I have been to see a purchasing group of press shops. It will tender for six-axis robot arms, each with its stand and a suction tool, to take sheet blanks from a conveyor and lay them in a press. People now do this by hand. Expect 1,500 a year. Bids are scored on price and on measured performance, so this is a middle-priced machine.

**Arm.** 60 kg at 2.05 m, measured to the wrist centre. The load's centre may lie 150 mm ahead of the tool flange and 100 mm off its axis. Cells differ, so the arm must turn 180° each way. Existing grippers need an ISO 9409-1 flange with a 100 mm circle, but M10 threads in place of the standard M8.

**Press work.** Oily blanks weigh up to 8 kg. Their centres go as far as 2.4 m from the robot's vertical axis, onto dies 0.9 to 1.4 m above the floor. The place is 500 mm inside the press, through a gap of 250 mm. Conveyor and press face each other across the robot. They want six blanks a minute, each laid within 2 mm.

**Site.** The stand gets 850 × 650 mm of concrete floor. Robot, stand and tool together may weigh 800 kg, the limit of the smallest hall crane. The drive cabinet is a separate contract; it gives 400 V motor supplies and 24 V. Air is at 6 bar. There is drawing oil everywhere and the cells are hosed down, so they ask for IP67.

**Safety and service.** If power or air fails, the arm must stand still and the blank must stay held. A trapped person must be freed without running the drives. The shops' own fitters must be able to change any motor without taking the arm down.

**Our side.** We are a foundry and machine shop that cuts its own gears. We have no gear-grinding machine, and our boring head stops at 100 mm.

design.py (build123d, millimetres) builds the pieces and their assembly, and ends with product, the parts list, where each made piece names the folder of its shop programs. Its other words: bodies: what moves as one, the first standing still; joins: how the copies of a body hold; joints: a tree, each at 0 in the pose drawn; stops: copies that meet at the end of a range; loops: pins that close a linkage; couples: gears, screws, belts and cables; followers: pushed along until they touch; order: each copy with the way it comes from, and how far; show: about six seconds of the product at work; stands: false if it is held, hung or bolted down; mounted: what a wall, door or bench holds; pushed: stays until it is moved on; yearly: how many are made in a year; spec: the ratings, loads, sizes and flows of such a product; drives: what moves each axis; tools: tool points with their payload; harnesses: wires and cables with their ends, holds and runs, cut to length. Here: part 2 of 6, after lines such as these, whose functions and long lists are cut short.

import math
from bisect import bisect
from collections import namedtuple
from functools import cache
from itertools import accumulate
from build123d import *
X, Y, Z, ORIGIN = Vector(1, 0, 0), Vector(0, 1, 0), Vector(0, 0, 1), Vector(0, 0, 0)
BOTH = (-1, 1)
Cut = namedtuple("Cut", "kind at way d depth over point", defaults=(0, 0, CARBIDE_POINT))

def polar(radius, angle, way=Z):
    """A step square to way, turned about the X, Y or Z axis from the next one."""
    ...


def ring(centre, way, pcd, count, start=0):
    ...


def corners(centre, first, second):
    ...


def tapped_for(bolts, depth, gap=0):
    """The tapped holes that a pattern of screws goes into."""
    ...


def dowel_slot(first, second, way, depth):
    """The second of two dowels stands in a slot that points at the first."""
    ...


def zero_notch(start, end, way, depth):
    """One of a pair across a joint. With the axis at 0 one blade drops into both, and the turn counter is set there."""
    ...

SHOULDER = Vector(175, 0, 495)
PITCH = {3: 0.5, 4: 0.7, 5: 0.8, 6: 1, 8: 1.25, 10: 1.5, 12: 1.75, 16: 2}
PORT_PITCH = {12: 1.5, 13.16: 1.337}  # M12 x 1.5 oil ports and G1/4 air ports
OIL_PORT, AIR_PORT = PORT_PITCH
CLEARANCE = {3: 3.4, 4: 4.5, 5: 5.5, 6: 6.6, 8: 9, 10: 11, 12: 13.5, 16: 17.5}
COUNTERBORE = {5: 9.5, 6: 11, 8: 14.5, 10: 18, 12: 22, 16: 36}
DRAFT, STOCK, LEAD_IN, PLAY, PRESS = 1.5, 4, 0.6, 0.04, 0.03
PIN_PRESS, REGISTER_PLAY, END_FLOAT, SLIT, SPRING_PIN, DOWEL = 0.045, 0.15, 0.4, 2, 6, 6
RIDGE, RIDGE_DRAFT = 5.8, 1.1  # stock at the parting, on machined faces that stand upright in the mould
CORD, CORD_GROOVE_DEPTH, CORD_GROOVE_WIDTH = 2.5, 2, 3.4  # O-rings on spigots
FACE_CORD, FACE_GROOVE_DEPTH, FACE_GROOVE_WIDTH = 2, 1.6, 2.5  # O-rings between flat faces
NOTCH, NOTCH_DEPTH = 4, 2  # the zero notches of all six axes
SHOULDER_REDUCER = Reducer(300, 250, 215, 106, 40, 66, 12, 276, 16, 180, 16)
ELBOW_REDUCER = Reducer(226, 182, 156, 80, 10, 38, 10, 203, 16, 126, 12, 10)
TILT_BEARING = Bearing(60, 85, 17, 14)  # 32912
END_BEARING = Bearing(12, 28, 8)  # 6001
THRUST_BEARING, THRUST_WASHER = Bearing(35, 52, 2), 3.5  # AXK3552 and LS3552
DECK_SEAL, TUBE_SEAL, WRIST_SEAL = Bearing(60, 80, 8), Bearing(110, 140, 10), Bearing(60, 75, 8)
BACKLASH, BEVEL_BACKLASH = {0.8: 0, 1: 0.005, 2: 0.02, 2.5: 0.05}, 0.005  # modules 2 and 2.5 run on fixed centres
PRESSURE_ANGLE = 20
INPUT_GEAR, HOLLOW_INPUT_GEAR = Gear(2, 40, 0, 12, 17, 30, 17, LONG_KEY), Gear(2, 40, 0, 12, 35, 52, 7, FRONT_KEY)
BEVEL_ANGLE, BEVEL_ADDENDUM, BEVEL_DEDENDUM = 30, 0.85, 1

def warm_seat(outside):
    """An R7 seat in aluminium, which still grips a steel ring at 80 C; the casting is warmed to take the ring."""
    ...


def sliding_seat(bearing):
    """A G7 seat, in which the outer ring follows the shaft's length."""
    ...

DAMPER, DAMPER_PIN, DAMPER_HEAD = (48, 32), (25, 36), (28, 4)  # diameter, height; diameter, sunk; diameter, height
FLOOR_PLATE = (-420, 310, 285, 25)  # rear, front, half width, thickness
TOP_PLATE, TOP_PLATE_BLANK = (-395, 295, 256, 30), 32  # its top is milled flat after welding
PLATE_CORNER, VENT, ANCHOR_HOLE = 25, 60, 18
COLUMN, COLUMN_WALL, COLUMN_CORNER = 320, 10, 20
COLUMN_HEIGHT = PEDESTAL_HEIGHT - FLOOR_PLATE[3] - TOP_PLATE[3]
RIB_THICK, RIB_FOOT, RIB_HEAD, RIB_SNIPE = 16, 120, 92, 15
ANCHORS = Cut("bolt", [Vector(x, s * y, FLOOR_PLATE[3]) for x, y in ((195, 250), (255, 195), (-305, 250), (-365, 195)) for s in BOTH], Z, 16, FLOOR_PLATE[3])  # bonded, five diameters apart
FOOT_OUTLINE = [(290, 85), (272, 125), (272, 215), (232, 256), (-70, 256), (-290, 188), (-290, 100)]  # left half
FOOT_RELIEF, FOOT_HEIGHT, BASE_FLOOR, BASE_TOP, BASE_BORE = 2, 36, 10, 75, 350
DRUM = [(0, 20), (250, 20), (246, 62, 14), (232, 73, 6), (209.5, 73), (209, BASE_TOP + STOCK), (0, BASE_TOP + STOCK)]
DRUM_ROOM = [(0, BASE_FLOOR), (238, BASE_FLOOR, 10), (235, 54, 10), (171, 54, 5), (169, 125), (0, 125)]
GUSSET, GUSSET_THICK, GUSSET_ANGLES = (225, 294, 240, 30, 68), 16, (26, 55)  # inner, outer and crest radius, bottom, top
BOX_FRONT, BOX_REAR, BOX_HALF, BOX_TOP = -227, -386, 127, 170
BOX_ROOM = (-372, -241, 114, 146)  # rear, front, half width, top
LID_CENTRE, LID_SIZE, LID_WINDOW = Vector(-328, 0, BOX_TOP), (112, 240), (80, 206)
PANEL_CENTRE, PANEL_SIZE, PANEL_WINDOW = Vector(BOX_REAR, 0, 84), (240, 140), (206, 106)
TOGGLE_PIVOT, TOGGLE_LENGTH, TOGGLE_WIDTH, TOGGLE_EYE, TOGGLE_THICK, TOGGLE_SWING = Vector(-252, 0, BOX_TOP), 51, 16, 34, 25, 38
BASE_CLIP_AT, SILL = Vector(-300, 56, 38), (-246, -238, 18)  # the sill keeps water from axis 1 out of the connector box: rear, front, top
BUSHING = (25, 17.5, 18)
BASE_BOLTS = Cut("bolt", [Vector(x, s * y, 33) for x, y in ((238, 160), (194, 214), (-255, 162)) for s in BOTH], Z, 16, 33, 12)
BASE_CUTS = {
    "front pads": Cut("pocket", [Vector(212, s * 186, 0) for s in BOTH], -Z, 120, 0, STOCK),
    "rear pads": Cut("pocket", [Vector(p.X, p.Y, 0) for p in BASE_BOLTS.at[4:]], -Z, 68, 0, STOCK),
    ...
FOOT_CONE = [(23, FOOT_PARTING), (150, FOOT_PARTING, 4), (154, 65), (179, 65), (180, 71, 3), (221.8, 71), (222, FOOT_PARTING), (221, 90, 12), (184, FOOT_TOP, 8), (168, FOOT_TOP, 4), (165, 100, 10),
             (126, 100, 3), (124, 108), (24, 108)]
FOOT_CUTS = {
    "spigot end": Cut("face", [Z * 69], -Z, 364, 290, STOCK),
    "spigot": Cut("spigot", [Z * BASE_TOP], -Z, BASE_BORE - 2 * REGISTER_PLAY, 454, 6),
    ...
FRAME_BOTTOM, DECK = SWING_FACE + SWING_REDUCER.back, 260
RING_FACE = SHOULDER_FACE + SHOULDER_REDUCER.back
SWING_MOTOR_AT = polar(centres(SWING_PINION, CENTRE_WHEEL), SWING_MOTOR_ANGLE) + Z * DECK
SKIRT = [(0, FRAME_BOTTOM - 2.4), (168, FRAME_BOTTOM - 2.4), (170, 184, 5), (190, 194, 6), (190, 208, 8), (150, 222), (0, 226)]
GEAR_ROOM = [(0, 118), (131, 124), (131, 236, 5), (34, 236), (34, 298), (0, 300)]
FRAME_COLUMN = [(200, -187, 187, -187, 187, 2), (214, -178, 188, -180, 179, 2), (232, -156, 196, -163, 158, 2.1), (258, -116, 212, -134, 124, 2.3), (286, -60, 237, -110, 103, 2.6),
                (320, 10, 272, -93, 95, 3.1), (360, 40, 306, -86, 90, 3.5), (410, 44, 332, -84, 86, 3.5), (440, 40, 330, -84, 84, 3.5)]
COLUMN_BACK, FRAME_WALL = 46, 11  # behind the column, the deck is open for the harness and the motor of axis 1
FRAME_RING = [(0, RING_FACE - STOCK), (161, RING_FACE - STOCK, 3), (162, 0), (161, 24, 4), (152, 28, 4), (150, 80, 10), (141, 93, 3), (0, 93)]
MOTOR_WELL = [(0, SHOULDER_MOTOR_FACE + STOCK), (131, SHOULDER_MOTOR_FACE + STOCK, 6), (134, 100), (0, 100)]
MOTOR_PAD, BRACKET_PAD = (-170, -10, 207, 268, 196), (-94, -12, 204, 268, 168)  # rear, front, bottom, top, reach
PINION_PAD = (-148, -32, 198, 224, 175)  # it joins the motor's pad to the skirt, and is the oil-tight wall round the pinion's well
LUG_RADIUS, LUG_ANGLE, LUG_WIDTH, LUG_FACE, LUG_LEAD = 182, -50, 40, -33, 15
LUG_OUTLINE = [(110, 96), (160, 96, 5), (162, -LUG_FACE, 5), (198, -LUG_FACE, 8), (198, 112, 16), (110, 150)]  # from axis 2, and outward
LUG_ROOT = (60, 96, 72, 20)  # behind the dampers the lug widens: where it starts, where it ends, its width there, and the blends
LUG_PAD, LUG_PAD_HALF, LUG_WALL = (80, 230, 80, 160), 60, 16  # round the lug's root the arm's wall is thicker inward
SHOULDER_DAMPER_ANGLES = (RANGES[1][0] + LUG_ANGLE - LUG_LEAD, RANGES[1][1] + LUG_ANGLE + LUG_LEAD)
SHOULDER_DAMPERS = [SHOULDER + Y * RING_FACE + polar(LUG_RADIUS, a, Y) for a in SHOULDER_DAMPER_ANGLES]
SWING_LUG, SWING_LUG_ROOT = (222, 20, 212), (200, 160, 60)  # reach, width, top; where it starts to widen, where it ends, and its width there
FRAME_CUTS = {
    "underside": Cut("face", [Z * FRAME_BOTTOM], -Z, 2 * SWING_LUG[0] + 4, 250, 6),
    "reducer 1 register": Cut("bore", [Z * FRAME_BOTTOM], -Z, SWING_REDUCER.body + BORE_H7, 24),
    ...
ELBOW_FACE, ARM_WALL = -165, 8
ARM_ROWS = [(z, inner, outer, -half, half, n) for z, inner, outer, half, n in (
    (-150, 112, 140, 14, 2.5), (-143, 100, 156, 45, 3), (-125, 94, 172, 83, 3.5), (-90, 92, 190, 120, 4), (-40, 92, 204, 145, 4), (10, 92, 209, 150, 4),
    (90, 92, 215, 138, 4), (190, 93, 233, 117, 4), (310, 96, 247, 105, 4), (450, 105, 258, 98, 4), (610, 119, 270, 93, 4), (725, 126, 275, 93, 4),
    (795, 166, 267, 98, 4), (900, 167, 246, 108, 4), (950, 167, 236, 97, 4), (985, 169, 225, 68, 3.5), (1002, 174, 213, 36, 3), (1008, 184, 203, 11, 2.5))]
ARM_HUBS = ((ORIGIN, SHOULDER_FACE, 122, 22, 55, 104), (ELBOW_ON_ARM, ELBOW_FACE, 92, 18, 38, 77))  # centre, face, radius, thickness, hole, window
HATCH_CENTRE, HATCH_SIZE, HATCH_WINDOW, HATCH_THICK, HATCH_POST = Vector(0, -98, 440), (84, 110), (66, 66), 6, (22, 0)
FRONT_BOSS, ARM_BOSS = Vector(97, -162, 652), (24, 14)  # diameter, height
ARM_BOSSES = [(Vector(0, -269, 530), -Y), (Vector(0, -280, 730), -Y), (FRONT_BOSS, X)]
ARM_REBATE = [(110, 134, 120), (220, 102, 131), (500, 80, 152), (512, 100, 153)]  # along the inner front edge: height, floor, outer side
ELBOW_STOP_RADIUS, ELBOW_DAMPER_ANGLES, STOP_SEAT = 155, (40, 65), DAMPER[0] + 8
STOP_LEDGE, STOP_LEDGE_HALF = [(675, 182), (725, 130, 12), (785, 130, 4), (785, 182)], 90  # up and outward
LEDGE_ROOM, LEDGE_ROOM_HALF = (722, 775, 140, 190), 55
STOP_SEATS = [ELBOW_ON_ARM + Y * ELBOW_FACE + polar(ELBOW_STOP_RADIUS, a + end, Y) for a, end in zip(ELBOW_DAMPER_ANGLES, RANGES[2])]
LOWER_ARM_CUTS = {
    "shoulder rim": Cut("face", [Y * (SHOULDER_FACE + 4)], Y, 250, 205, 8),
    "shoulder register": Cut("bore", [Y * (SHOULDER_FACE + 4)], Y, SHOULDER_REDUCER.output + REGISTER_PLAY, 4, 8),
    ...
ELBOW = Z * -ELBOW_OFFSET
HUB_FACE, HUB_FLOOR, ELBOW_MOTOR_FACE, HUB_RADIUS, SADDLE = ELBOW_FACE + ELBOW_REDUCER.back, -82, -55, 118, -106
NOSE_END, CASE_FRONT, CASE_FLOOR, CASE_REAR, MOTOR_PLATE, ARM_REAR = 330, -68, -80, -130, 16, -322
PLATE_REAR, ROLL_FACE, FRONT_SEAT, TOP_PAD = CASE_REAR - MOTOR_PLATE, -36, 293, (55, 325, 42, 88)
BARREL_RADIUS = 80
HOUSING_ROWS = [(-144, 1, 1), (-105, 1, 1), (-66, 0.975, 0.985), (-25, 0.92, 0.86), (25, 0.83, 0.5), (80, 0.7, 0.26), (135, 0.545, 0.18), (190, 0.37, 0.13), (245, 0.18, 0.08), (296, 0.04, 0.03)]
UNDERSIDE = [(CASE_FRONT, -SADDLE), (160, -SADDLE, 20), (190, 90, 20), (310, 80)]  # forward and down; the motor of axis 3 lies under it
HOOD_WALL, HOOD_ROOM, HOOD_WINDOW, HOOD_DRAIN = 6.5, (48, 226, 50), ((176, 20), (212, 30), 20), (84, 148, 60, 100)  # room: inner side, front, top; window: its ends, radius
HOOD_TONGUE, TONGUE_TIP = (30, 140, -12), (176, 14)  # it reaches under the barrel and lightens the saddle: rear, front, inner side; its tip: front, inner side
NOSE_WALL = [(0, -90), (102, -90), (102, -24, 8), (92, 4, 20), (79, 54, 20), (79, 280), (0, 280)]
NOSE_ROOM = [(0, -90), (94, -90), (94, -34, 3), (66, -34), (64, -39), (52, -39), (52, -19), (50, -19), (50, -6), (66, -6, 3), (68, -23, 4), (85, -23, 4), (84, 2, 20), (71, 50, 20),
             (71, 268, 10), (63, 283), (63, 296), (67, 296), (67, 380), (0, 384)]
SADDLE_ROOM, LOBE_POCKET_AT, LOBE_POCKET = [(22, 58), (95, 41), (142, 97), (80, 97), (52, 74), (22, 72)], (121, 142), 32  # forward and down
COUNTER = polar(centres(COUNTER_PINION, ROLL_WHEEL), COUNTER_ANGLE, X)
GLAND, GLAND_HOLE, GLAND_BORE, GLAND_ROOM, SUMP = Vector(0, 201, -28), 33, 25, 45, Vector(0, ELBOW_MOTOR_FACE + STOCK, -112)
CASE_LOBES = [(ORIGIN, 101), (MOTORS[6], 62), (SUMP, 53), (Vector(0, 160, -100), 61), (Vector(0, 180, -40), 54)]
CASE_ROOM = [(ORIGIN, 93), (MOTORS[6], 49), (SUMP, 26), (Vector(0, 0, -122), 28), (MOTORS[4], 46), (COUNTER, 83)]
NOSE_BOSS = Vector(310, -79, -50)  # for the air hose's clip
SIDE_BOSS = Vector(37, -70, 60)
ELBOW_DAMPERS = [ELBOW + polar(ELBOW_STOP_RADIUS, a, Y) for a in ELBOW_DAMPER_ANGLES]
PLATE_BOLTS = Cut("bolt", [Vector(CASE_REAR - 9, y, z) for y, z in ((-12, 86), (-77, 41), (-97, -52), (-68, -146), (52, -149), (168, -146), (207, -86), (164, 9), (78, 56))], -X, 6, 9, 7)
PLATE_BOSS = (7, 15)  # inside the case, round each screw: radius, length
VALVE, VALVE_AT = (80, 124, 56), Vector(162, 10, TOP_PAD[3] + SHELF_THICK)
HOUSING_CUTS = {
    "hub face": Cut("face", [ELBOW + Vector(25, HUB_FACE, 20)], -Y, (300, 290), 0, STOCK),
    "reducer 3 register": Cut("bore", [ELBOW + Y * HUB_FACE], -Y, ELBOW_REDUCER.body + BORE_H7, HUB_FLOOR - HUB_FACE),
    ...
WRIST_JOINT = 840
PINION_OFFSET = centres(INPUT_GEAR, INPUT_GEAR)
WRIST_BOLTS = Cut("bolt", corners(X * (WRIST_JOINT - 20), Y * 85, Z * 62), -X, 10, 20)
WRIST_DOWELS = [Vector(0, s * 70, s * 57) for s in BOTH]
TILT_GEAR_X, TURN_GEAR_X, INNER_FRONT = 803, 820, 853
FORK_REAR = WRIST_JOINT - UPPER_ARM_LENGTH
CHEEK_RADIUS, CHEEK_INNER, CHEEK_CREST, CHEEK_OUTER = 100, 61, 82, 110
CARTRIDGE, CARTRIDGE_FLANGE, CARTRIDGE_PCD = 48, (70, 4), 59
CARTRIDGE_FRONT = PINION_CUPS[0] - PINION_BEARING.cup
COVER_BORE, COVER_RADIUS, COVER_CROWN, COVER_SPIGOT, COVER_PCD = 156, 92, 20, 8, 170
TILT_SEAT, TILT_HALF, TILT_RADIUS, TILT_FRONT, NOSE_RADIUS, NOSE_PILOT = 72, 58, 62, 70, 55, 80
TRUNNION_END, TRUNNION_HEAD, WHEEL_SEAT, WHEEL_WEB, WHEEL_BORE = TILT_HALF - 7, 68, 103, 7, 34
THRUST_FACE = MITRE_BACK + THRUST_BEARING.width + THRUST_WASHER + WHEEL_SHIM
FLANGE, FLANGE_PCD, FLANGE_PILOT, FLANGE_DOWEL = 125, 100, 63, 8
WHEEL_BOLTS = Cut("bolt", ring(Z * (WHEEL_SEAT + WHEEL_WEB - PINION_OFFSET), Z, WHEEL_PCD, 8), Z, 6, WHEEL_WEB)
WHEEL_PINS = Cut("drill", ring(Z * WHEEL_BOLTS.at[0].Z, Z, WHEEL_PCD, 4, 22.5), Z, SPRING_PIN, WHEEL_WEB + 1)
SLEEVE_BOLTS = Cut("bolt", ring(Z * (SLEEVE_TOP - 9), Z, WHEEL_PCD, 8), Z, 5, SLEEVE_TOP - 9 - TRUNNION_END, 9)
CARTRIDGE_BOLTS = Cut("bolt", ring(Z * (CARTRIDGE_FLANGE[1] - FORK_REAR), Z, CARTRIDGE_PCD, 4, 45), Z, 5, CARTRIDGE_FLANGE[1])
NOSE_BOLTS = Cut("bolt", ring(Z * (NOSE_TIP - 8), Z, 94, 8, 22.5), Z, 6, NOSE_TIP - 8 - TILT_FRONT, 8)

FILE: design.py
FORK_CUTS = {
    "rear face": Cut("face", [X * FORK_REAR], -X, (270, 170), 0, 9),
    "cartridge seats": Cut("bore", [Vector(FORK_REAR, s * PINION_OFFSET, 0) for s in BOTH], -X, warm_seat(CARTRIDGE), 0.5 - FORK_REAR - CARTRIDGE_FRONT),
    **{name: Cut("spot", [Vector(-end, s * PINION_OFFSET, 0) for s in BOTH], -X, d, 0, start - end)
       for name, d, start, end in (("roller reliefs", 42, CARTRIDGE_FRONT, 76.5), ("heel ways", 31, 77, 67), ("toe ways", 28, 68, 52))},
    "cartridge threads": Cut("tap", [Vector(FORK_REAR, s * PINION_OFFSET + p.X, p.Y) for s in BOTH for p in CARTRIDGE_BOLTS.at], -X, 5, 14),
    "hub relief": Cut("spot", [X * (FORK_REAR + 12)], -X, INPUT_GEAR.hub + 3, 0, 12),
    "shaft bearing seat": Cut("bore", [X * (FORK_REAR + 12)], -X, sliding_seat(END_BEARING), INNER_FRONT + END_BEARING.width - WRIST_JOINT - 12),
    "shaft relief": Cut("spot", [X * (FORK_REAR + 23)], -X, 22, 0, 2),
    "wrist threads": Cut("tap", [Vector(FORK_REAR, p.Y, p.Z) for p in WRIST_BOLTS.at], -X, 10, 23),
    "dowel hole": Cut("ream", [WRIST_DOWELS[0] + X * FORK_REAR], -X, DOWEL, 8),
    "dowel slot": dowel_slot(*[p + X * FORK_REAR for p in WRIST_DOWELS], -X, 8),
    "oil ways": Cut("drill", [Vector(FORK_REAR, s * 88, -39) for s in BOTH], -X, 6, 62),
    "axis 5 notch": zero_notch(*[Vector(CHEEK_RADIUS, -y, 0) for y in (CHEEK_INNER + 6, CHEEK_CREST + 20)], X, NOTCH_DEPTH),
    **{f"{name} {what}": cut for name, s in (("right", -1), ("left", 1)) for what, cut in {
        "cover face": Cut("pocket", [Y * s * CHEEK_OUTER], Y * s, 2 * COVER_RADIUS + 10, 0, 8),
        "cover bore": Cut("bore", [Y * s * CHEEK_OUTER], Y * s, COVER_BORE, 22),
        "wheel room": Cut("pocket", [Y * s * 88], Y * s, COVER_BORE - 2, 3),
        "bearing seat": Cut("bore", [Y * s * 85], Y * s, warm_seat(TILT_BEARING.outside), 85 - TILT_SEAT),
        "seal bore": Cut("bore", [Y * s * TILT_SEAT], Y * s, WRIST_SEAL.outside, 13),
        "cover threads": Cut("tap", ring(Y * s * CHEEK_OUTER, Y, COVER_PCD, 8, 22.5), Y * s, 5, 11)}.items()},
}
TILT_CUTS = {
    "nose face": Cut("face", [X * TILT_FRONT], X, 120, 60, 8),
    "nose register": Cut("bore", [X * TILT_FRONT], X, NOSE_PILOT, 16),
    "nose threads": Cut("tap", [Vector(TILT_FRONT, p.X, p.Y) for p in NOSE_BOLTS.at], X, 6, 13),
    "pin holes": Cut("drill", [Vector(p.X, -TRUNNION_END, p.Y) for p in WHEEL_PINS.at], -Y, SPRING_PIN, 13),
    "thrust face": Cut("recess", [Y * (THRUST_FACE - STOCK)], Y, THRUST_BEARING.outside + 2, 0, STOCK),
    **{f"{name} {what}": cut for name, s, bolts in (("right", -1, WHEEL_BOLTS), ("left", 1, SLEEVE_BOLTS)) for what, cut in {
        "face": Cut("face", [Y * s * TILT_HALF], Y * s, 130, 20, STOCK),
        "register": Cut("bore", [Y * s * TILT_HALF], Y * s, TILT_BEARING.bore + PLAY, TILT_HALF - TRUNNION_END),
        "way": Cut("pocket", [Y * s * TRUNNION_END], Y * s, THRUST_BEARING.bore + 2, 12),
        "threads": Cut("tap", [Vector(p.X, s * TRUNNION_END, p.Y) for p in bolts.at], Y * s, bolts.d, 12)}.items()},
}

# ---- Tool: Z points out of the flange, X along the boom ----
SWIVEL_HEIGHT, SWIVEL_RING, SWIVEL_CORE = 20, 134, 114
ADAPTER_DISC, ADAPTER_TOP, WEDGE = 120, 36, (-33, -7, 21, 90)  # wedge: root, tip, face, end
BOOM, BOOM_WALL, BOOM_Z, BOOM_START, BOOM_END = 32, 3, 62, 36, 1110
RECEIVER, RECEIVER_END, KNOB_X, BOOM_PIN_X, BOOM_PIN, EJECTOR_X, EJECTOR = 50, 111, 52, 70, 8, 92, (34, 40, 23)
SWITCH, SWITCH_AT, SWITCH_HOLES = (48, 22, 12), Vector(73, RECEIVER / 2, BOOM_Z), 32  # the vacuum switch on the receiver's side
HOSE_POST, HOSE_EYE, HOSE_POST_AT = 20, 15, Vector(103, 0, BOOM_Z - RECEIVER / 2)
CROSS_ARMS, CROSS_ARM, CROSS_WALL, CROSS_LENGTH, CROSS_Z = (526, 876), 20, 2.5, 370, 93
CROSS_CLAMP, RAIL_CLAMP, CUP_HOLDER, CUP_REACH = (36, 46, 90), (32, 32, 74), (69, 24, 32), 30
RAIL_START, RAIL_END, RAIL_Y, RAIL_DROP = 390, BOOM_END, 160, 24  # a rail of the cross arms' tube hangs under their ends, on each side of the boom
RAIL_Z, CUP_Y, CUPS = CROSS_Z + RAIL_DROP, RAIL_Y + CUP_REACH, range(440, RAIL_END, 315)
ADAPTER_BOLTS = Cut("bolt", ring(Z * (SWIVEL_HEIGHT + 5), Z, FLANGE_PCD, 6, 30), Z, 10, 5, 11)
RECEIVER_BOLTS = Cut("bolt", corners((RECEIVER_END - 22, 0, BOOM_Z), Y * 18, Z * 18), X, 6, RECEIVER_END - 22 - WEDGE[2], 22)
ADAPTER_CUTS = {
    "register": Cut("bore", [Z * SWIVEL_HEIGHT], -Z, FLANGE_PILOT, 5),
    "dowel hole": Cut("ream", [Vector(-FLANGE_PCD / 2, 0, SWIVEL_HEIGHT)], -Z, FLANGE_DOWEL, 9),
    "tool screws": ADAPTER_BOLTS,
    "receiver threads": tapped_for(RECEIVER_BOLTS, 14),
}
RECEIVER_CUTS = {
    "boom bore": Cut("bore", [Vector(RECEIVER_END, 0, BOOM_Z)], X, BOOM + 0.1, RECEIVER_END - BOOM_START),
    "screws": RECEIVER_BOLTS,
    "pin hole": Cut("drill", [Vector(BOOM_PIN_X, RECEIVER / 2, BOOM_Z)], Y, BOOM_PIN, RECEIVER + 1),
    "knob thread": Cut("tap", [Vector(KNOB_X, 0, BOOM_Z + RECEIVER / 2)], Z, 8, 12),
    "ejector threads": Cut("tap", [Vector(EJECTOR_X + s * 10, 0, BOOM_Z + RECEIVER / 2) for s in BOTH], Z, 5, 11),
    "switch threads": Cut("tap", [SWITCH_AT + X * s * SWITCH_HOLES / 2 for s in BOTH], Y, 3, 6),
    "post thread": Cut("tap", [HOSE_POST_AT], -Z, 6, 12),
}
BOOM_CUTS = {"pin hole": Cut("drill", [Vector(BOOM / 2, 0, BOOM_PIN_X)], X, BOOM_PIN, BOOM + 1)}
CLAMP_TOP = BOOM_Z - 34
CLAMP_END = CLAMP_TOP + CROSS_CLAMP[2]


def slit_clamp(name, middle, size, way, d, thick):
    """A slit out of a bore, and the screw across its middle; the head lies flush in a block of this thickness."""
    bolt = Cut("bolt", [middle + way * (thick / 2 - d)], way, d, (thick - SLIT) / 2 - d, d)
    return {f"{name} screw": bolt, f"{name} thread": tapped_for(bolt, thick / 2 + 2, SLIT), f"{name} slit": Cut("slit", [middle - way * SLIT / 2], way, size, 0, SLIT)}


CLAMP_CUTS = {
    "boom bore": Cut("bore", [Vector(CROSS_CLAMP[0] / 2, 0, BOOM_Z)], X, BOOM + 0.1, CROSS_CLAMP[0] + 0.5),
    "arm bore": Cut("bore", [Vector(0, CROSS_CLAMP[1] / 2, CROSS_Z)], Y, CROSS_ARM + 0.1, CROSS_CLAMP[1] + 0.5),
    **slit_clamp("boom", Z * (CLAMP_TOP + 10), (CROSS_CLAMP[0], 20), Y, 8, CROSS_CLAMP[1]),
    **slit_clamp("arm", Z * (CLAMP_END - 8), (CROSS_CLAMP[1], 16), X, 6, CROSS_CLAMP[0]),
}
RAIL_CLAMP_START = (RAIL_DROP - RAIL_CLAMP[2]) / 2  # from the rail's middle, toward the cross arm
RAIL_CLAMP_CUTS = {
    "rail bore": Cut("bore", [X * RAIL_CLAMP[0] / 2], X, CROSS_ARM + 0.1, RAIL_CLAMP[0] + 0.5),
    "arm bore": Cut("bore", [Vector(0, RAIL_CLAMP[1] / 2, RAIL_DROP)], Y, CROSS_ARM + 0.1, RAIL_CLAMP[1] + 0.5),
    **slit_clamp("rail", Z * (RAIL_CLAMP_START + 8), (RAIL_CLAMP[0], 16), Y, 6, RAIL_CLAMP[1]),
    **slit_clamp("arm", Z * (RAIL_CLAMP_START + RAIL_CLAMP[2] - 8), (RAIL_CLAMP[1], 16), X, 6, RAIL_CLAMP[0]),
}
HOLDER_BACK = -26
HOLDER_CUTS = {
    "arm bore": Cut("bore", [Y * CUP_HOLDER[1] / 2], Y, CROSS_ARM + 0.1, CUP_HOLDER[1] + 0.5),
    "cup port": Cut("port", [Vector(CUP_REACH, 0, CUP_HOLDER[2] / 2)], Z, AIR_PORT, 18),
    "hose port": Cut("port", [Vector(CUP_REACH, 0, -CUP_HOLDER[2] / 2)], -Z, AIR_PORT, 18),
    **slit_clamp("arm", X * (HOLDER_BACK + 8.5), (17, CUP_HOLDER[1]), Z, 6, CUP_HOLDER[2]),
}
PORT_THREAD = 15

ANCHOR_HEIGHT, ANCHOR_NUT, BUTTON_HEIGHT, BUTTON_GAP = 52, 14.8, 7.4, 0.6
VALVE_IN, VALVE_OUT, VALVE_PLUG = Vector(22, 0, 10), Vector(0, -33, 62), Vector(-24, VALVE[1] / 2, 40)
VALVE_SOCKET = Vector(-28, -17, 64)
SWIVEL_BLOCK_ANGLE, SWIVEL_PLUG, SWIVEL_IN = -40, Vector(SWIVEL_RING / 2 + 6, 0, 5), Vector(SWIVEL_RING / 2 + 16, 0, 5)  # side by side, facing the conduit's holder
CONDUIT_HOLDER, CONDUIT_WAY = Vector(94, 8, -2), (polar(1, 52) - Z * 0.18).normalized()
SWIVEL_OUT, SWIVEL_SOCKET, SWIVEL_SOCKET_ANGLES = Vector(ADAPTER_DISC / 2 + 10, 0, 15.2), Vector(ADAPTER_DISC / 2 + 5, 0, 15.2), {"Switch": 20, "Blow-off": -20}
EJECTOR_PORTS = [Vector(EJECTOR[0] / 2 + 8, y, 13) for y in (-13, 0, 13)]
EJECTOR_GAUGE, EJECTOR_PLUG = Vector(EJECTOR[0] / 2, EJECTOR[1] / 2 + 4, 17), Vector(5, -EJECTOR[1] / 2 - 13, 0)
SWITCH_PLUG, SWITCH_PORT = Vector(SWITCH[0] / 2, 6, 6), Vector(SWITCH[0] / 2 + 8, -6, 6)
CUP_STUD, CUP_VALVE = 7, (7.5, 5, 13)  # the valve lies in the holder's port, behind the cup: sunk, thread, length
FITTING_HEIGHT, FITTING_REACH, HOSE_BORE = 14, 20, 4

# ---- Features that many pieces share ----
def on(point, way):
    """The plane through a point that looks along an axis."""
    return Plane(origin=point, x_dir=Y if way.X else X, z_dir=way)


def outline(points, blend=0):
    """A flat face through (x, y) or (x, y, corner radius)."""
    with BuildSketch(mode=Mode.PRIVATE) as sketch:
        area = sum(a[0] * b[1] - a[1] * b[0] for a, b in zip(points, [*points[1:], points[0]]))
        Polygon(*[p[:2] for p in (points if area > 0 else points[::-1])], align=None)
        for x, y, *radius in points:
            if size := radius[0] if radius else blend:
                fillet(sketch.vertices().sort_by_distance((x, y, 0))[0], size)
    return sketch.face()


def panel(size, corner=0, at=(0, 0)):
    return outline([(at[0] + a * size[0] / 2, at[1] + b * size[1] / 2) for a, b in ((-1, -1), (1, -1), (1, 1), (-1, 1))], corner)


def span(x0, x1, y0, y1, corner=0):
    return panel((abs(x1 - x0), abs(y1 - y0)), corner, ((x0 + x1) / 2, (y0 + y1) / 2))


def disc(d, at=(0, 0)):
    return Face(Wire.make_circle(d / 2, Plane((at[0], at[1], 0))))


def lobed(lobes, plane=Plane.XY, inset=0):
    """The face inside a band laid anticlockwise round circles, as that plane sees them."""
    circles = [(Vector(p.dot(plane.x_dir), p.dot(plane.y_dir)), r - inset) for p, r in lobes]
    pairs = list(zip(circles, [*circles[1:], circles[0]]))
    normals = [math.degrees(math.atan2((b - a).Y, (b - a).X) - math.acos((r - s) / (b - a).length)) for (a, r), (b, s) in pairs]
    edges = []
    for k, ((a, r), (b, s)) in enumerate(pairs):
        start, turn = normals[k - 1], (normals[k] - normals[k - 1]) % 360
        edges.append(Edge.make_three_point_arc(*[a + polar(r, start + turn * f) for f in (0, 0.5, 1)]))
        edges.append(Edge.make_line(a + polar(r, normals[k]), b + polar(s, normals[k])))
    return Face(Wire(edges))


def prism(face, start, end, plane=Plane.XY, mode=Mode.ADD, taper=0):
    """A face extruded from one height over a plane to another."""
    placed = plane.offset(start) * face
    return extrude(placed if end > start else -placed, abs(end - start), taper=taper, mode=mode)


def drafted(face, below, above, plane=Plane.XY, mode=Mode.ADD, draft=DRAFT):
    """A pad that narrows to both sides of a mould's parting."""
    with BuildPart(mode=Mode.PRIVATE) as pad:
        for end in (below, above):
            prism(face, 0, end, plane, taper=draft)
    add(pad.part, mode=mode)


def turned(profile, plane=Plane.XY, mode=Mode.ADD):
    """A profile of (radius, height) revolved about a plane's normal."""
    revolve(plane.location * (Plane.XZ * outline(profile)), Axis(plane.origin, plane.z_dir), mode=mode)


def rod(d, start, end, plane=Plane.XY, mode=Mode.ADD):
    prism(disc(d), start, end, plane, mode)


def broken(points, edge=LEAD_IN):
    """An anticlockwise profile with its square outer corners chamfered."""
    result = []
    for a, b, c in zip([points[-1], *points], points, [*points[1:], points[0]]):
        before, after = Vector(*a) - Vector(*b), Vector(*c) - Vector(*b)
        if b[0] and abs(before.dot(after)) < 1e-6 and before.cross(after).Z < 0 and min(before.length, after.length) > 1.2:
            result += [tuple(Vector(*b) + way.normalized() * edge)[:2] for way in (before, after)]
        else:
            result.append(b)
    return result


def stepped(start, outside, inside=()):
    """The profile of a turned piece: from its start, each diameter up to a height, outside and inside."""
    def side(steps):
        return [(d / 2, z) for (d, top), bottom in zip(steps, [start, *(z for _, z in steps)]) for z in (bottom, top)]
    return broken(side(outside) + side(inside or [(0, outside[-1][1])])[::-1])


def grooved(grooves):
    """Grooves round the outside: root diameter, start, width."""
    for root, start, width in grooves:
        turned([(root / 2, start), (root / 2 + 8, start), (root / 2 + 8, start + width), (root / 2, start + width)], mode=Mode.SUBTRACT)


def cord_groove(d, middle):
    return d - 2 * CORD_GROOVE_DEPTH, middle - CORD_GROOVE_WIDTH / 2, CORD_GROOVE_WIDTH


def clip_groove(clip, face, side):
    return clip.groove, face - (clip.thick + 0.1) * (side < 0), clip.thick + 0.1


def pilot_hole(cut):
    """Diameter and depth of the hole that is drilled for a thread or a reamer."""
    if cut.kind == "port":
        return round(cut.d - PORT_PITCH[cut.d], 1), cut.depth
    if cut.kind == "ream":
        return cut.d - 0.2, cut.depth + 1
    return round(cut.d - PITCH[cut.d] + 0.01, 1), cut.depth + 2 * PITCH[cut.d]


def cut_profile(cut):
    r, top = cut.d / 2, cut.over
    if cut.kind in ("tap", "port", "ream"):
        (pilot, deep), full = pilot_hole(cut), PORT_THREAD if cut.kind == "port" else cut.depth
        return [(0, top), (r, top), (r, -full), (pilot / 2, -full), (pilot / 2, -deep), (0, -deep - cut.point * pilot)]
    if cut.kind == "bolt":
        seat = [(COUNTERBORE[cut.d] / 2, top), (COUNTERBORE[cut.d] / 2, 0)] if top else []
        return [(0, top), *seat, (CLEARANCE[cut.d] / 2, 0), (CLEARANCE[cut.d] / 2, -cut.depth - 0.5), (0, -cut.depth - 0.5)]
    if cut.kind == "bore":
        return [(0, top + 0.1), (r + LEAD_IN, top + 0.1), (r + LEAD_IN, 0), (r, -LEAD_IN), (r, -cut.depth), (0, -cut.depth)]
    if cut.kind == "lead":
        return [(0, 0), (r + LEAD_IN, 0), (r - LEAD_IN, -2 * LEAD_IN), (0, -2 * LEAD_IN)]
    if cut.kind == "spigot":
        return [(r, 0), (cut.depth / 2, 0), (cut.depth / 2, top), (r - LEAD_IN, top), (r, top - LEAD_IN)]
    if cut.kind == "face":
        return [(cut.depth / 2, 0), (r, 0), (r, top), (cut.depth / 2, top)]
    return [(0, top), (r, top), (r, -cut.depth), (0, -cut.depth - cut.point * cut.d * (cut.kind == "drill"))]


def groove_line(d, grow=0):
    """The face inside the middle line of a face groove: a circle, or a rounded oblong."""
    return panel((d[0] + grow, d[1] + grow), d[2] + grow / 2) if isinstance(d, tuple) else disc(d + grow)


def machined(cuts):
    """Takes each machined feature off the piece, as one pattern."""
    for cut in cuts.values():
        places = [on(p, cut.way).location for p in cut.at]
        with BuildPart(mode=Mode.PRIVATE) as cutter:
            if cut.kind == "slot":
                places = [Location()]
                for a, b in zip(cut.at[::2], cut.at[1::2]):
                    prism(lobed([(ORIGIN, cut.d / 2), (b - a, cut.d / 2)], on(a, cut.way)), 0, cut.over, on(a, cut.way))
            elif cut.kind == "groove":
                prism(groove_line(cut.d, FACE_GROOVE_WIDTH) - groove_line(cut.d, -FACE_GROOVE_WIDTH), -FACE_GROOVE_DEPTH, 0)
            elif isinstance(cut.d, tuple):
                prism(panel(cut.d, *cut.d[2:]), 0, cut.over)
            else:
                turned(cut_profile(cut))
        with Locations(*places):
            add(cutter.part, mode=Mode.SUBTRACT)


def section(x, y0, y1, z0, z1, n, slope):
    """The outline across X, widest at z = 0 and drafted from there. n: 2 is an ellipse, 6 nearly square."""
    y, half, edges = (y0 + y1) / 2, (y1 - y0) / 2, []
    for high in (z1, z0):
        lean = min(slope * abs(high), 0.6 * half)
        turns = [k * math.pi / 400 for k in range(401)]
        rise = [abs(math.sin(t)) ** (2 / n) if 0 < k < 400 else 0 for k, t in enumerate(turns)]
        fine = [Vector(x, y + (half - lean * r) * math.copysign(abs(math.cos(t)) ** (2 / n), math.cos(t)), high * r) for t, r in zip(turns, rise)]
        run = [0, *accumulate((b - a).length for a, b in zip(fine, fine[1:]))]
        spots = [(bisect(run, s := run[-1] * k / 12) - 1, s) for k in range(1, 12)]
        points = [fine[0], *(fine[i] + (fine[i + 1] - fine[i]) * ((s - run[i]) / (run[i + 1] - run[i])) for i, s in spots), fine[-1]]
        ways = [Vector(0, -lean, way * high).normalized() * (run[-1] / 12) for way in (1, -1)]
        edges.append(Edge.make_spline(points, ways, parameters=list(range(13)), scale=False))
    return Wire(edges)


def even(rows):
    """Rows at even steps, on curves that pass through the given ones and never overshoot them."""
    steps = [math.hypot(b[0] - a[0], max(abs(v - u) for u, v in zip(a[1:5], b[1:5]))) for a, b in zip(rows, rows[1:])]
    rates = [[(v - u) / h for u, v in zip(a, b)] for a, b, h in zip(rows, rows[1:], steps)]
    slopes = [rates[0], *([2 * p * q / (p + q) if p * q > 0 else 0 for p, q in zip(a, b)] for a, b in zip(rates, rates[1:])), rates[-1]]
    result, count = [], min(max(round(sum(steps) / 25), 10), 48)
    for i in range(count):
        s, k = i * sum(steps) / (count - 1), 0
        while k < len(steps) - 1 and s > steps[k]:
            s, k = s - steps[k], k + 1
        t, h = s / steps[k], steps[k]
        result.append([(1 + 2 * t) * (1 - t) ** 2 * a + t * (1 - t) ** 2 * h * p + t * t * (3 - 2 * t) * b + t * t * (t - 1) * h * q
                       for a, b, p, q in zip(rows[k], rows[k + 1], slopes[k], slopes[k + 1])])
    return result


def sculpted(rows, plane=Plane.XY, wall=0):
    """A smooth solid along a plane's X through rows (x, y0, y1, z0, z1, n); with a wall, the room inside it."""
    near = [(rows[max(k - 1, 0)], rows[min(k + 1, len(rows) - 1)]) for k in range(len(rows))]
    rows = [(r[0], *(r[i] + wall * math.hypot(1, (b[i] - a[i]) / (b[0] - a[0])) * (1 if i % 2 else -1) for i in range(1, 5)), r[5]) for r, (a, b) in zip(rows, near)]
    return Solid.make_loft([plane * section(*r, math.tan(math.radians(DRAFT))) for r in even(rows)])


def involute(angle):
    return math.tan(angle) - angle


def tip_diameter(gear):
    return gear.module * (gear.teeth + 2 + 2 * gear.shift)


def base_radius(gear):
    return gear.module * gear.teeth / 2 * math.cos(math.radians(PRESSURE_ANGLE))


def half_gap(gear, backlash, radius):
    """Half the angle between a gap's involutes, at a radius."""
    m, angle = gear.module, math.radians(PRESSURE_ANGLE)
    width = m * (math.pi / 2 - 2 * gear.shift * math.tan(angle)) + backlash
    return math.degrees(width / (m * gear.teeth) - involute(angle) + involute(math.acos(base_radius(gear) / radius)))


def tooth_line(gear, backlash, beyond=0):
    """The line round involute teeth; a hub's spline reaches beyond their tips and roots."""
    root, tip = tip_diameter(gear) / 2 - 2.25 * gear.module - beyond, tip_diameter(gear) / 2 + 0.05 + beyond
    foot, step, edges = max(base_radius(gear), root), 360 / gear.teeth, []
    half = {r: half_gap(gear, backlash, r) for r in (foot, 0.6 * foot + 0.4 * tip, tip)}
    for k in range(gear.teeth):
        middle = (k + 0.5) * step
        for s in BOTH:
            edges.append(Edge.make_three_point_arc(*[polar(r, middle + s * a) for r, a in half.items()]))
            if root < foot:
                edges.append(Edge.make_line(polar(root, middle + s * half[foot]), polar(foot, middle + s * half[foot])))
        edges.append(Edge.make_line(polar(root, middle - half[foot]), polar(root, middle + half[foot])))
        edges.append(Edge.make_line(polar(tip, middle + half[tip]), polar(tip, middle + step - half[tip])))
    return Wire(edges)


def toothed(gear, start=0):
    """Cuts the gaps of a spur gear or a spline into its blank."""
    gaps = Face(Wire.make_circle(tip_diameter(gear) / 2 + 1), [tooth_line(gear, BACKLASH[gear.module])])
    prism(gaps, start, start + gear.width, mode=Mode.SUBTRACT)


def heel(bevel):
    """The plane of the back cone at a gap's pitch point, with Y up the tooth; the cones meet at the origin."""
    point = Vector(bevel.teeth, 0, bevel.mate) * bevel.module / 2
    return Plane(origin=point, x_dir=-Y, z_dir=point)


def bevel_tip(bevel):
    """Radius and height of the teeth's tips at the heel."""
    point = heel(bevel).from_local_coords((0, BEVEL_ADDENDUM * bevel.module))
    return point.X, point.Z


def bevel_gap(bevel):
    """A tooth gap on the back cone: a round root between involute flanks, which on a crown wheel are straight."""
    m, angle = bevel.module, math.radians(BEVEL_ANGLE)
    width = m * math.pi / 2 + BEVEL_BACKLASH
    if bevel.teeth > 4 * bevel.mate:
        point = width / 2 / math.tan(angle)
        return outline([(0, -point, (point - BEVEL_DEDENDUM * m) / (1 / math.sin(angle) - 1)), *[(s * (width / 2 + m * math.tan(angle)), m) for s in BOTH]])
    pitch = m * bevel.teeth / 2 * math.hypot(1, bevel.teeth / bevel.mate)
    radii = [pitch + m * h for h in (-bevel.flank, 0.1, 1)]
    halves = [width / (2 * pitch) - involute(angle) + involute(math.acos(pitch * math.cos(angle) / r)) for r in radii]
    left, right = ([(s * r * math.sin(a), r * math.cos(a) - pitch) for r, a in zip(radii, halves)] for s in BOTH)
    return Face(Wire([Edge.make_three_point_arc(left[0], (0, -BEVEL_DEDENDUM * m), right[0]), Edge.make_three_point_arc(*right),
                      Edge.make_three_point_arc(right[2], (0, 1.2 * m), left[2]), Edge.make_three_point_arc(*left[::-1])]))


def bevel_toothed(bevel, past=1.03):
    gap = bevel_gap(bevel).outer_wire()
    ends = [(heel(bevel) * gap).transform_geometry(Matrix([[f, 0, 0, 0], [0, f, 0, 0], [0, 0, f, 0]])) for f in (bevel.toe - 0.14, past)]
    with PolarLocations(0, bevel.teeth):
        add(Solid.make_loft(ends, ruled=True), mode=Mode.SUBTRACT)


def hexagon(across):
    return outline([tuple(polar(across / math.sqrt(3), 60 * k))[:2] for k in range(6)])


def plate(face, thick, windows=(), cuts=None):
    with BuildPart() as sheet:
        prism(face, 0, thick)
        for window in windows:
            prism(window, 0, thick, mode=Mode.SUBTRACT)
        machined(cuts or {})
    return sheet.part


def finished(outside, cores, cuts):
    """A casting: its outer form, less its cores, less what is machined."""
    with BuildPart() as casting:
        add(outside)
        for core in cores:
            add(core, mode=Mode.SUBTRACT)
        machined(cuts)
    return casting.part


# ---- Pedestal ----
def pedestal_plate(sizes):
    rear, front, half, _ = sizes
    return span(rear, front, -half, half, PLATE_CORNER)


TOP_PLATE_CUTS = {
    "top face": Cut("face", [Vector(sum(TOP_PLATE[:2]) / 2, 0, TOP_PLATE[3])], Z, (TOP_PLATE[1] - TOP_PLATE[0] + 6, 2 * TOP_PLATE[2] + 6), 0, TOP_PLATE_BLANK - TOP_PLATE[3]),
    "bushing bores": Cut("bore", [p + Z * TOP_PLATE[3] for p in BASE_CUTS["bushing bores"].at], Z, BUSHING[0], 6),
    "base threads": Cut("tap", [Vector(p.X, p.Y, TOP_PLATE[3]) for p in BASE_BOLTS.at], Z, 16, TOP_PLATE[3] + 4),
}


def floor_windows():
    return [disc(VENT), *holes([(p.X, p.Y) for p in ANCHORS.at], ANCHOR_HOLE)]


def make_floor_plate():
    return plate(pedestal_plate(FLOOR_PLATE), FLOOR_PLATE[3], floor_windows())


def make_top_plate():
    return plate(pedestal_plate(TOP_PLATE), TOP_PLATE_BLANK, cuts=TOP_PLATE_CUTS)


def make_column():
    with BuildPart() as column:
        with BuildSketch():
            RectangleRounded(COLUMN, COLUMN, COLUMN_CORNER)
            RectangleRounded(COLUMN - 2 * COLUMN_WALL, COLUMN - 2 * COLUMN_WALL, COLUMN_CORNER - COLUMN_WALL, mode=Mode.SUBTRACT)
        extrude(amount=COLUMN_HEIGHT)
    return column.part


def rib_outline():
    return outline([(RIB_SNIPE, 0), (RIB_FOOT, 0), (RIB_HEAD, COLUMN_HEIGHT), (RIB_SNIPE, COLUMN_HEIGHT), (0, COLUMN_HEIGHT - RIB_SNIPE), (0, RIB_SNIPE)])


def make_rib():
    return plate(rib_outline(), RIB_THICK)


BUSHING_PROFILE = stepped(0, [(BUSHING[0] - REGISTER_PLAY, BUSHING[2] - 4)], [(BUSHING[1], BUSHING[2] - 4)])


def make_guide_bushing():
    with BuildPart() as bushing:
        turned(BUSHING_PROFILE)
    return bushing.part


# ---- Castings ----
@cache
def base_outside():
    with BuildPart() as base:
        prism(outline(FOOT_OUTLINE + [(x, -y) for x, y in FOOT_OUTLINE[::-1]], 22), FOOT_RELIEF, FOOT_HEIGHT, taper=DRAFT)
        fillet(base.edges().group_by(Axis.Z)[-1], 5)
        turned(DRUM)
        prism(span(BOX_REAR - RIDGE, BOX_FRONT + 4, -BOX_HALF - 2, BOX_HALF + 2, 14), FOOT_RELIEF, BOX_TOP + STOCK, taper=DRAFT)  # connector box
        for pads in (BASE_CUTS["front pads"], BASE_CUTS["rear pads"]):
            for p in pads.at:
                prism(disc(pads.d - 4, (p.X, p.Y)), FOOT_RELIEF, -STOCK, taper=2 * DRAFT)
        for angle in (s * a for a in GUSSET_ANGLES for s in BOTH):
            inner, outer, crest, low, high = GUSSET
            loft([Rot(0, 0, angle) * Pos(0, 0, z) * span(inner, x, -w / 2, w / 2, 4) for x, z, w in ((outer, low, GUSSET_THICK + 2), (crest, high, GUSSET_THICK - 2))])
    return base.part


@cache
def base_core():
    rear, front, half, top = BOX_ROOM
    with BuildPart() as core:
        turned(DRUM_ROOM)
        prism(span(rear, front, -half, half, 12), BASE_FLOOR, top, taper=1)
        prism(span(TOGGLE_PIVOT.X - 16, BOX_FRONT, -72, 72, 8), BOX_TOP - DAMPER_PIN[1] - 14, top, mode=Mode.SUBTRACT)  # the boss under the stop
        prism(span(front - 20, -180, -90, 90, 10), BASE_FLOOR, 53, taper=DRAFT)
        prism(span(front - 3, front + 14, 51, 67) - disc(27, (front + 14, 67)), -80, 80, Plane.XZ)  # the harness bends round this edge
        prism(panel((LID_WINDOW[0] + 2, LID_WINDOW[1] + 2), 8, (LID_CENTRE.X, 0)), top - 10, BOX_TOP + 40, taper=DRAFT)
        prism(panel(PANEL_WINDOW, 10), -25, 30, on(PANEL_CENTRE, -X))
        turned([(0, -30), (15, -30), (11, 0), (0, 0)], on(BASE_CLIP_AT, Z), Mode.SUBTRACT)
        prism(span(*SILL[:2], -BOX_HALF, BOX_HALF), BASE_FLOOR, SILL[2], mode=Mode.SUBTRACT, taper=2 * DRAFT)
    return core.part


def make_base():
    return finished(base_outside(), [base_core()], BASE_CUTS)


@cache
def foot_outside():
    with BuildPart() as foot:
        turned(FOOT_CONE)
    return foot.part


def make_gearbox_foot():
    return finished(foot_outside(), [], FOOT_CUTS)


UPRIGHT = Plane(origin=ORIGIN, x_dir=Z, z_dir=Y)  # up, forward, and to the left


@cache
def frame_outside():
    with BuildPart() as frame:
        add(sculpted(FRAME_COLUMN, UPRIGHT))
        for side in BOTH:
            prism(outline([(DECK + 2, -260), (DECK + 2, COLUMN_BACK - 4, 6), (SHOULDER.Z, COLUMN_BACK + 12), (SHOULDER.Z, -260)]), 0, side * 200, UPRIGHT, Mode.SUBTRACT, -DRAFT)
        swept = [tuple(SHOULDER + polar(r, a, Y))[::-2] for r, a in ((0, 0), (230, SHOULDER_DAMPER_ANGLES[0]), (330, -110), (330, -20), (330, 70), (230, SHOULDER_DAMPER_ANGLES[1]))]
        prism(outline(swept), RING_FACE - STOCK, -120, UPRIGHT, Mode.SUBTRACT, -DRAFT)  # the way of the lower arm's lug
        turned([(0, RING_FACE - STOCK), (156, RING_FACE - STOCK), (159, -120), (0, -120)], on(SHOULDER, Y), Mode.SUBTRACT)
        turned(FRAME_RING, on(SHOULDER, Y))
        for angle in SHOULDER_DAMPER_ANGLES:
            drafted(lobed([(SHOULDER + polar(LUG_RADIUS, angle, Y), 28), (SHOULDER + polar(125, angle, Y), 34)], UPRIGHT), RING_FACE - STOCK, 21, UPRIGHT)
        turned(MOTOR_WELL, on(SHOULDER, Y), Mode.SUBTRACT)
        turned(SKIRT)
        for (rear, front, bottom, top, reach), side in ((MOTOR_PAD, 1), (PINION_PAD, 1), (BRACKET_PAD, -1)):
            with BuildPart() as pad:
                prism(span(bottom, top, rear, front), 0, side * reach, UPRIGHT, taper=DRAFT)
                fillet(pad.faces().sort_by(Axis.Y)[-(side > 0)].edges().sort_by(Axis.X)[::3], 22)
        (reach, width, top), (neck, root, wide) = SWING_LUG, SWING_LUG_ROOT
        flank = [(reach - 0.3, width / 2, 4), (neck, width / 2, 8), (root, wide / 2, 0)]
        with BuildPart():
            prism(outline([(reach, 0), *flank, *[(x, -y, r) for x, y, r in flank[::-1]]]), FRAME_BOTTOM - STOCK, top + 1)
            drafted(span(FRAME_BOTTOM - 3, top, root - 5, reach + 5), -wide, wide, UPRIGHT, Mode.INTERSECT)
    return frame.part


@cache
def frame_cores():
    with BuildPart() as gear_room:
        add(sculpted(FRAME_COLUMN[:-1], UPRIGHT, FRAME_WALL))
        prism(span(214, 405, COLUMN_BACK + FRAME_WALL + 2, 340), -112, 112, UPRIGHT, Mode.INTERSECT)
        prism(outline([(420, 350), (385, 350), (385, 190), (310, 150), (258, 30), (420, 30)]), -120, 4, UPRIGHT, Mode.SUBTRACT)  # under the lug's way and the dampers
        turned([(0, -120), (170, -120), (170, -10), (154, 12), (146, 120), (0, 120)], on(SHOULDER, Y), Mode.SUBTRACT)
        rod(46, 0, DAMPER_PIN[1] + 11, on(SHOULDER_DAMPERS[0], Y), Mode.SUBTRACT)
        turned(GEAR_ROOM)
        prism(lobed([(ORIGIN, 45), (SWING_MOTOR_AT, 44)]), 214, GEAR_ROOM[3][1])
    with BuildPart() as reducer_room:
        radius, floor = SHOULDER_REDUCER.body / 2 - STOCK, RING_FACE + FRAME_CUTS["reducer 2 register"].depth - STOCK
        turned([(0, -70), (radius - 2, -70), (radius, 0), (radius - 1, floor, 5), (45, floor), (43, 85), (0, 85)], on(SHOULDER, Y))
    return gear_room.part, reducer_room.part


def make_frame():
    return finished(frame_outside(), frame_cores(), FRAME_CUTS)


ALONG_ARM = Plane(origin=ORIGIN, x_dir=Z, z_dir=X)  # up, outward, and forward
ALONG_LUG = Plane(Rot(0, LUG_ANGLE, 0) * ALONG_ARM.location)


def arm_flange(centre, face, radius, thick):
    """A bolting disc of the lower arm, with a ridge of stock on each side for draft."""
    with BuildPart() as flange:
        rod(2 * radius, face - thick - 8, face + 12, on(centre, Y))
        drafted(span(centre.Z - 140, centre.Z + 140, -face - 10, -face + thick + 6), -130, 130, ALONG_ARM, Mode.INTERSECT)
    return flange.part


def arm_rebate(wall):
    """The long step in the lower arm's front; with a wall, its place in the core."""
    with BuildPart() as rebate:
        loft([Pos(0, 0, z + wall * (k > 1)) * outline([(floor - wall, -80), (floor - wall, -side - wall, 4 + wall), (160, -side - wall - 8), (160, -80)])
              for k, (z, floor, side) in enumerate(ARM_REBATE)], ruled=True)
    return rebate.part

@cache
def lower_arm_outside():
    with BuildPart() as arm:
        add(sculpted(ARM_ROWS, ALONG_ARM))
        for centre, face, radius, thick, _, _ in ARM_HUBS:
            add(arm_flange(centre, face, radius, thick))
        half, top = HATCH_SIZE[1] / 2 + 3, -HATCH_CENTRE.Y - STOCK
        drafted(span(HATCH_CENTRE.Z - half, HATCH_CENTRE.Z + half, top, top + 24, 3), -HATCH_SIZE[0] / 2 - 2, HATCH_SIZE[0] / 2 + 2, ALONG_ARM)
        drafted(outline(STOP_LEDGE), -STOP_LEDGE_HALF, STOP_LEDGE_HALF, ALONG_ARM)
        add(arm_rebate(0), mode=Mode.SUBTRACT)
        for p, way in ARM_BOSSES:
            turned([(0, -ARM_BOSS[1]), (ARM_BOSS[0] / 2 + 3, -ARM_BOSS[1]), (ARM_BOSS[0] / 2, -0.4, 2), (0, 0)], on(p, way))
        neck, root, wide, blend = LUG_ROOT
        flank = [(0, LUG_WIDTH / 2, 0), (neck, LUG_WIDTH / 2, blend), (root, wide / 2, blend), (2 * root, wide / 2, 0)]
        with BuildPart():
            prism(outline(LUG_OUTLINE), -wide, wide, ALONG_LUG)
            prism(outline([*flank, *[(x, -y, r) for x, y, r in flank[::-1]]]), 0, 2 * LUG_RADIUS, Plane(ORIGIN, ALONG_LUG.y_dir, ALONG_LUG.x_dir), Mode.INTERSECT)
    return arm.part


@cache
def lower_arm_core():
    with BuildPart() as core:
        add(sculpted(ARM_ROWS[2:-2], ALONG_ARM, ARM_WALL))
        for centre, face, radius, thick, hole, window in ARM_HUBS:
            add(arm_flange(centre, face, radius - 12, thick), mode=Mode.SUBTRACT)
            turned([(0, face + 48), (hole, face + 45), (hole, face - thick - 14), (window, face - thick - 14), (window, -310), (0, -316)], on(centre, Y))
        prism(panel(HATCH_WINDOW, 14), -40, 30, on(HATCH_CENTRE, Y))
        prism(span(*LEDGE_ROOM, 6), -LEDGE_ROOM_HALF, LEDGE_ROOM_HALF, ALONG_ARM)
        for p in STOP_SEATS:
            rod(STOP_SEAT + 3 * ARM_WALL, -ARM_WALL, 40, on(p, Y), Mode.SUBTRACT)
        add(arm_rebate(ARM_WALL), mode=Mode.SUBTRACT)
        with BuildPart(mode=Mode.SUBTRACT):
            prism(span(*LUG_PAD), -LUG_PAD_HALF, LUG_PAD_HALF, ALONG_LUG)
            add(sculpted(ARM_ROWS[2:-2], ALONG_ARM, LUG_WALL), mode=Mode.SUBTRACT)
    return core.part


def make_lower_arm():
    return finished(lower_arm_outside(), [lower_arm_core()], LOWER_ARM_CUTS)


SIDEWAYS, FORWARD = on(ORIGIN, Y), on(ORIGIN, X)


def blended(lobes, others, shares):
    """An outline on its way from one row of circles to another."""
    return [(p * share + q * (1 - share), r * share + s * (1 - share)) for (p, r), (q, s), share in zip(lobes, others, shares)]


def housing_skin(wall=0):
    barrel = [(ORIGIN, BARREL_RADIUS)] * len(CASE_LOBES)
    return Solid.make_loft([(FORWARD.offset(x) * lobed(blended(CASE_LOBES, barrel, [hood if p.Y > 0 else elbow for p, _ in CASE_LOBES]), FORWARD, wall)).outer_wire() for x, hood, elbow in HOUSING_ROWS])


def counter_boss():
    with BuildPart() as boss:
        prism(lobed([(ORIGIN, 84), (COUNTER, 35)], FORWARD), CASE_FLOOR, -14, FORWARD, taper=DRAFT)
        fillet(boss.edges().group_by(Axis.X)[-1], 8)
    return boss.part


@cache
def housing_outside():
    hub = lobed([(ELBOW, HUB_RADIUS), *[(p, 27) for p in ELBOW_DAMPERS]], SIDEWAYS)
    below = outline([*UNDERSIDE, (UNDERSIDE[-1][0], 200), (CASE_FRONT, 200)])
    with BuildPart() as housing:
        add(housing_skin())
        drafted(span(CASE_REAR - RIDGE, NOSE_END, -200, 200), -120, 240, SIDEWAYS, Mode.INTERSECT, RIDGE_DRAFT)
        prism(below, 0, 240, SIDEWAYS, Mode.SUBTRACT, -RIDGE_DRAFT)
        prism(below, 0, SUMP.Y - 1, SIDEWAYS, Mode.SUBTRACT)
        turned([(0, 284), (78, 284), (85, 296, 8), (85, NOSE_END + 3), (0, NOSE_END + 8)], FORWARD)
        prism(hub, SUMP.Y, HUB_FACE - STOCK, SIDEWAYS, taper=DRAFT)
        prism(disc(LOBE_POCKET, LOBE_POCKET_AT), SUMP.Y, -112, SIDEWAYS, Mode.SUBTRACT, 2 * DRAFT)  # lightens the dampers' lobe
        with BuildPart():  # the saddle between hub and barrel
            prism(span(CASE_FLOOR, 158, 30, -SADDLE, 8), SUMP.Y, 45, SIDEWAYS, taper=DRAFT)
        for p in (NOSE_BOSS, SIDE_BOSS):
            turned([(0, -38), (15, -38), (13, 0, 2), (0, 0)], on(p, -Y))
        rear, front, half, top = TOP_PAD
        drafted(span(rear, front, -top - STOCK, -50, 5), -half, half, SIDEWAYS)
    return housing.part


@cache
def hood_core():
    (inner, front, top), (*ends, radius) = HOOD_ROOM, HOOD_WINDOW
    with BuildPart() as room:
        add(housing_skin(HOOD_WALL))
        floor = [(x, down - HOOD_WALL - 3) for x, down, *_ in UNDERSIDE[:3]]
        side = outline([*floor, (front, floor[-1][1] - 4), (front, -top), (CASE_FRONT, -top)], 5)
        prism(side, inner, 240, SIDEWAYS, Mode.INTERSECT)
        prism(side & span(HOOD_TONGUE[1] - 10, TONGUE_TIP[0], inner, 200), TONGUE_TIP[1], inner + 5, SIDEWAYS)
        prism(lobed([(Vector(x, 0, z), radius + 1) for x, z in ends], SIDEWAYS), inner + 8, 150, SIDEWAYS, taper=DRAFT)
        prism(span(*HOOD_TONGUE[:2], inner, floor[0][1], 5), HOOD_TONGUE[2], inner + 5, SIDEWAYS)
        turned(NOSE_WALL, FORWARD, Mode.SUBTRACT)
        add(counter_boss(), mode=Mode.SUBTRACT)
        prism(span(*HOOD_DRAIN, 12), SADDLE + 18, SADDLE - 14)
        rod(GLAND_ROOM, CASE_REAR - 50, CASE_FRONT + 6, on(GLAND, X))
    return room.part


@cache
def housing_cores():
    with BuildPart() as gear_room:
        prism(lobed(CASE_ROOM, FORWARD), CASE_REAR - 50, CASE_FLOOR, FORWARD)
        rod(GLAND_ROOM + 2 * HOOD_WALL, CASE_REAR - 60, CASE_FLOOR, on(GLAND, X), Mode.SUBTRACT)
        turned(NOSE_ROOM, FORWARD)
        for p in PLATE_BOLTS.at:
            out = (p - Vector(p.X, *tuple(COUNTER / 2)[1:])).normalized()
            prism(lobed([(p, PLATE_BOSS[0]), (p + out * 14, 2 * PLATE_BOSS[0])], FORWARD), CASE_REAR - 60, CASE_REAR + PLATE_BOSS[1], FORWARD, Mode.SUBTRACT)
        prism(outline(SADDLE_ROOM, 6), -100, -25, SIDEWAYS)
        for p in ELBOW_DAMPERS:
            rod(44, 0, DAMPER_PIN[1] + 11, on(p + Y * HUB_FACE, Y), Mode.SUBTRACT)
        prism(span(-40, 90, 66, 96, 6), -70, -22, SIDEWAYS)
        rod(54, CASE_FLOOR, ROLL_FACE - 3, on(COUNTER, X))
        rod(48, ROLL_FACE - 3, 0, on(COUNTER, X), Mode.SUBTRACT)
    with BuildPart() as reducer_room:
        radius, floor = ELBOW_REDUCER.body / 2 - 3, HUB_FACE + HOUSING_CUTS["reducer 3 register"].depth - 3
        turned([(0, -165), (radius - 1, -165), (radius, HUB_FACE), (radius - 1, floor, 5), (40, floor), (38, -20), (0, -20)], on(ELBOW, Y))
    return gear_room.part, reducer_room.part


def make_arm_housing():
    return finished(housing_outside(), [*housing_cores(), hood_core()], HOUSING_CUTS)
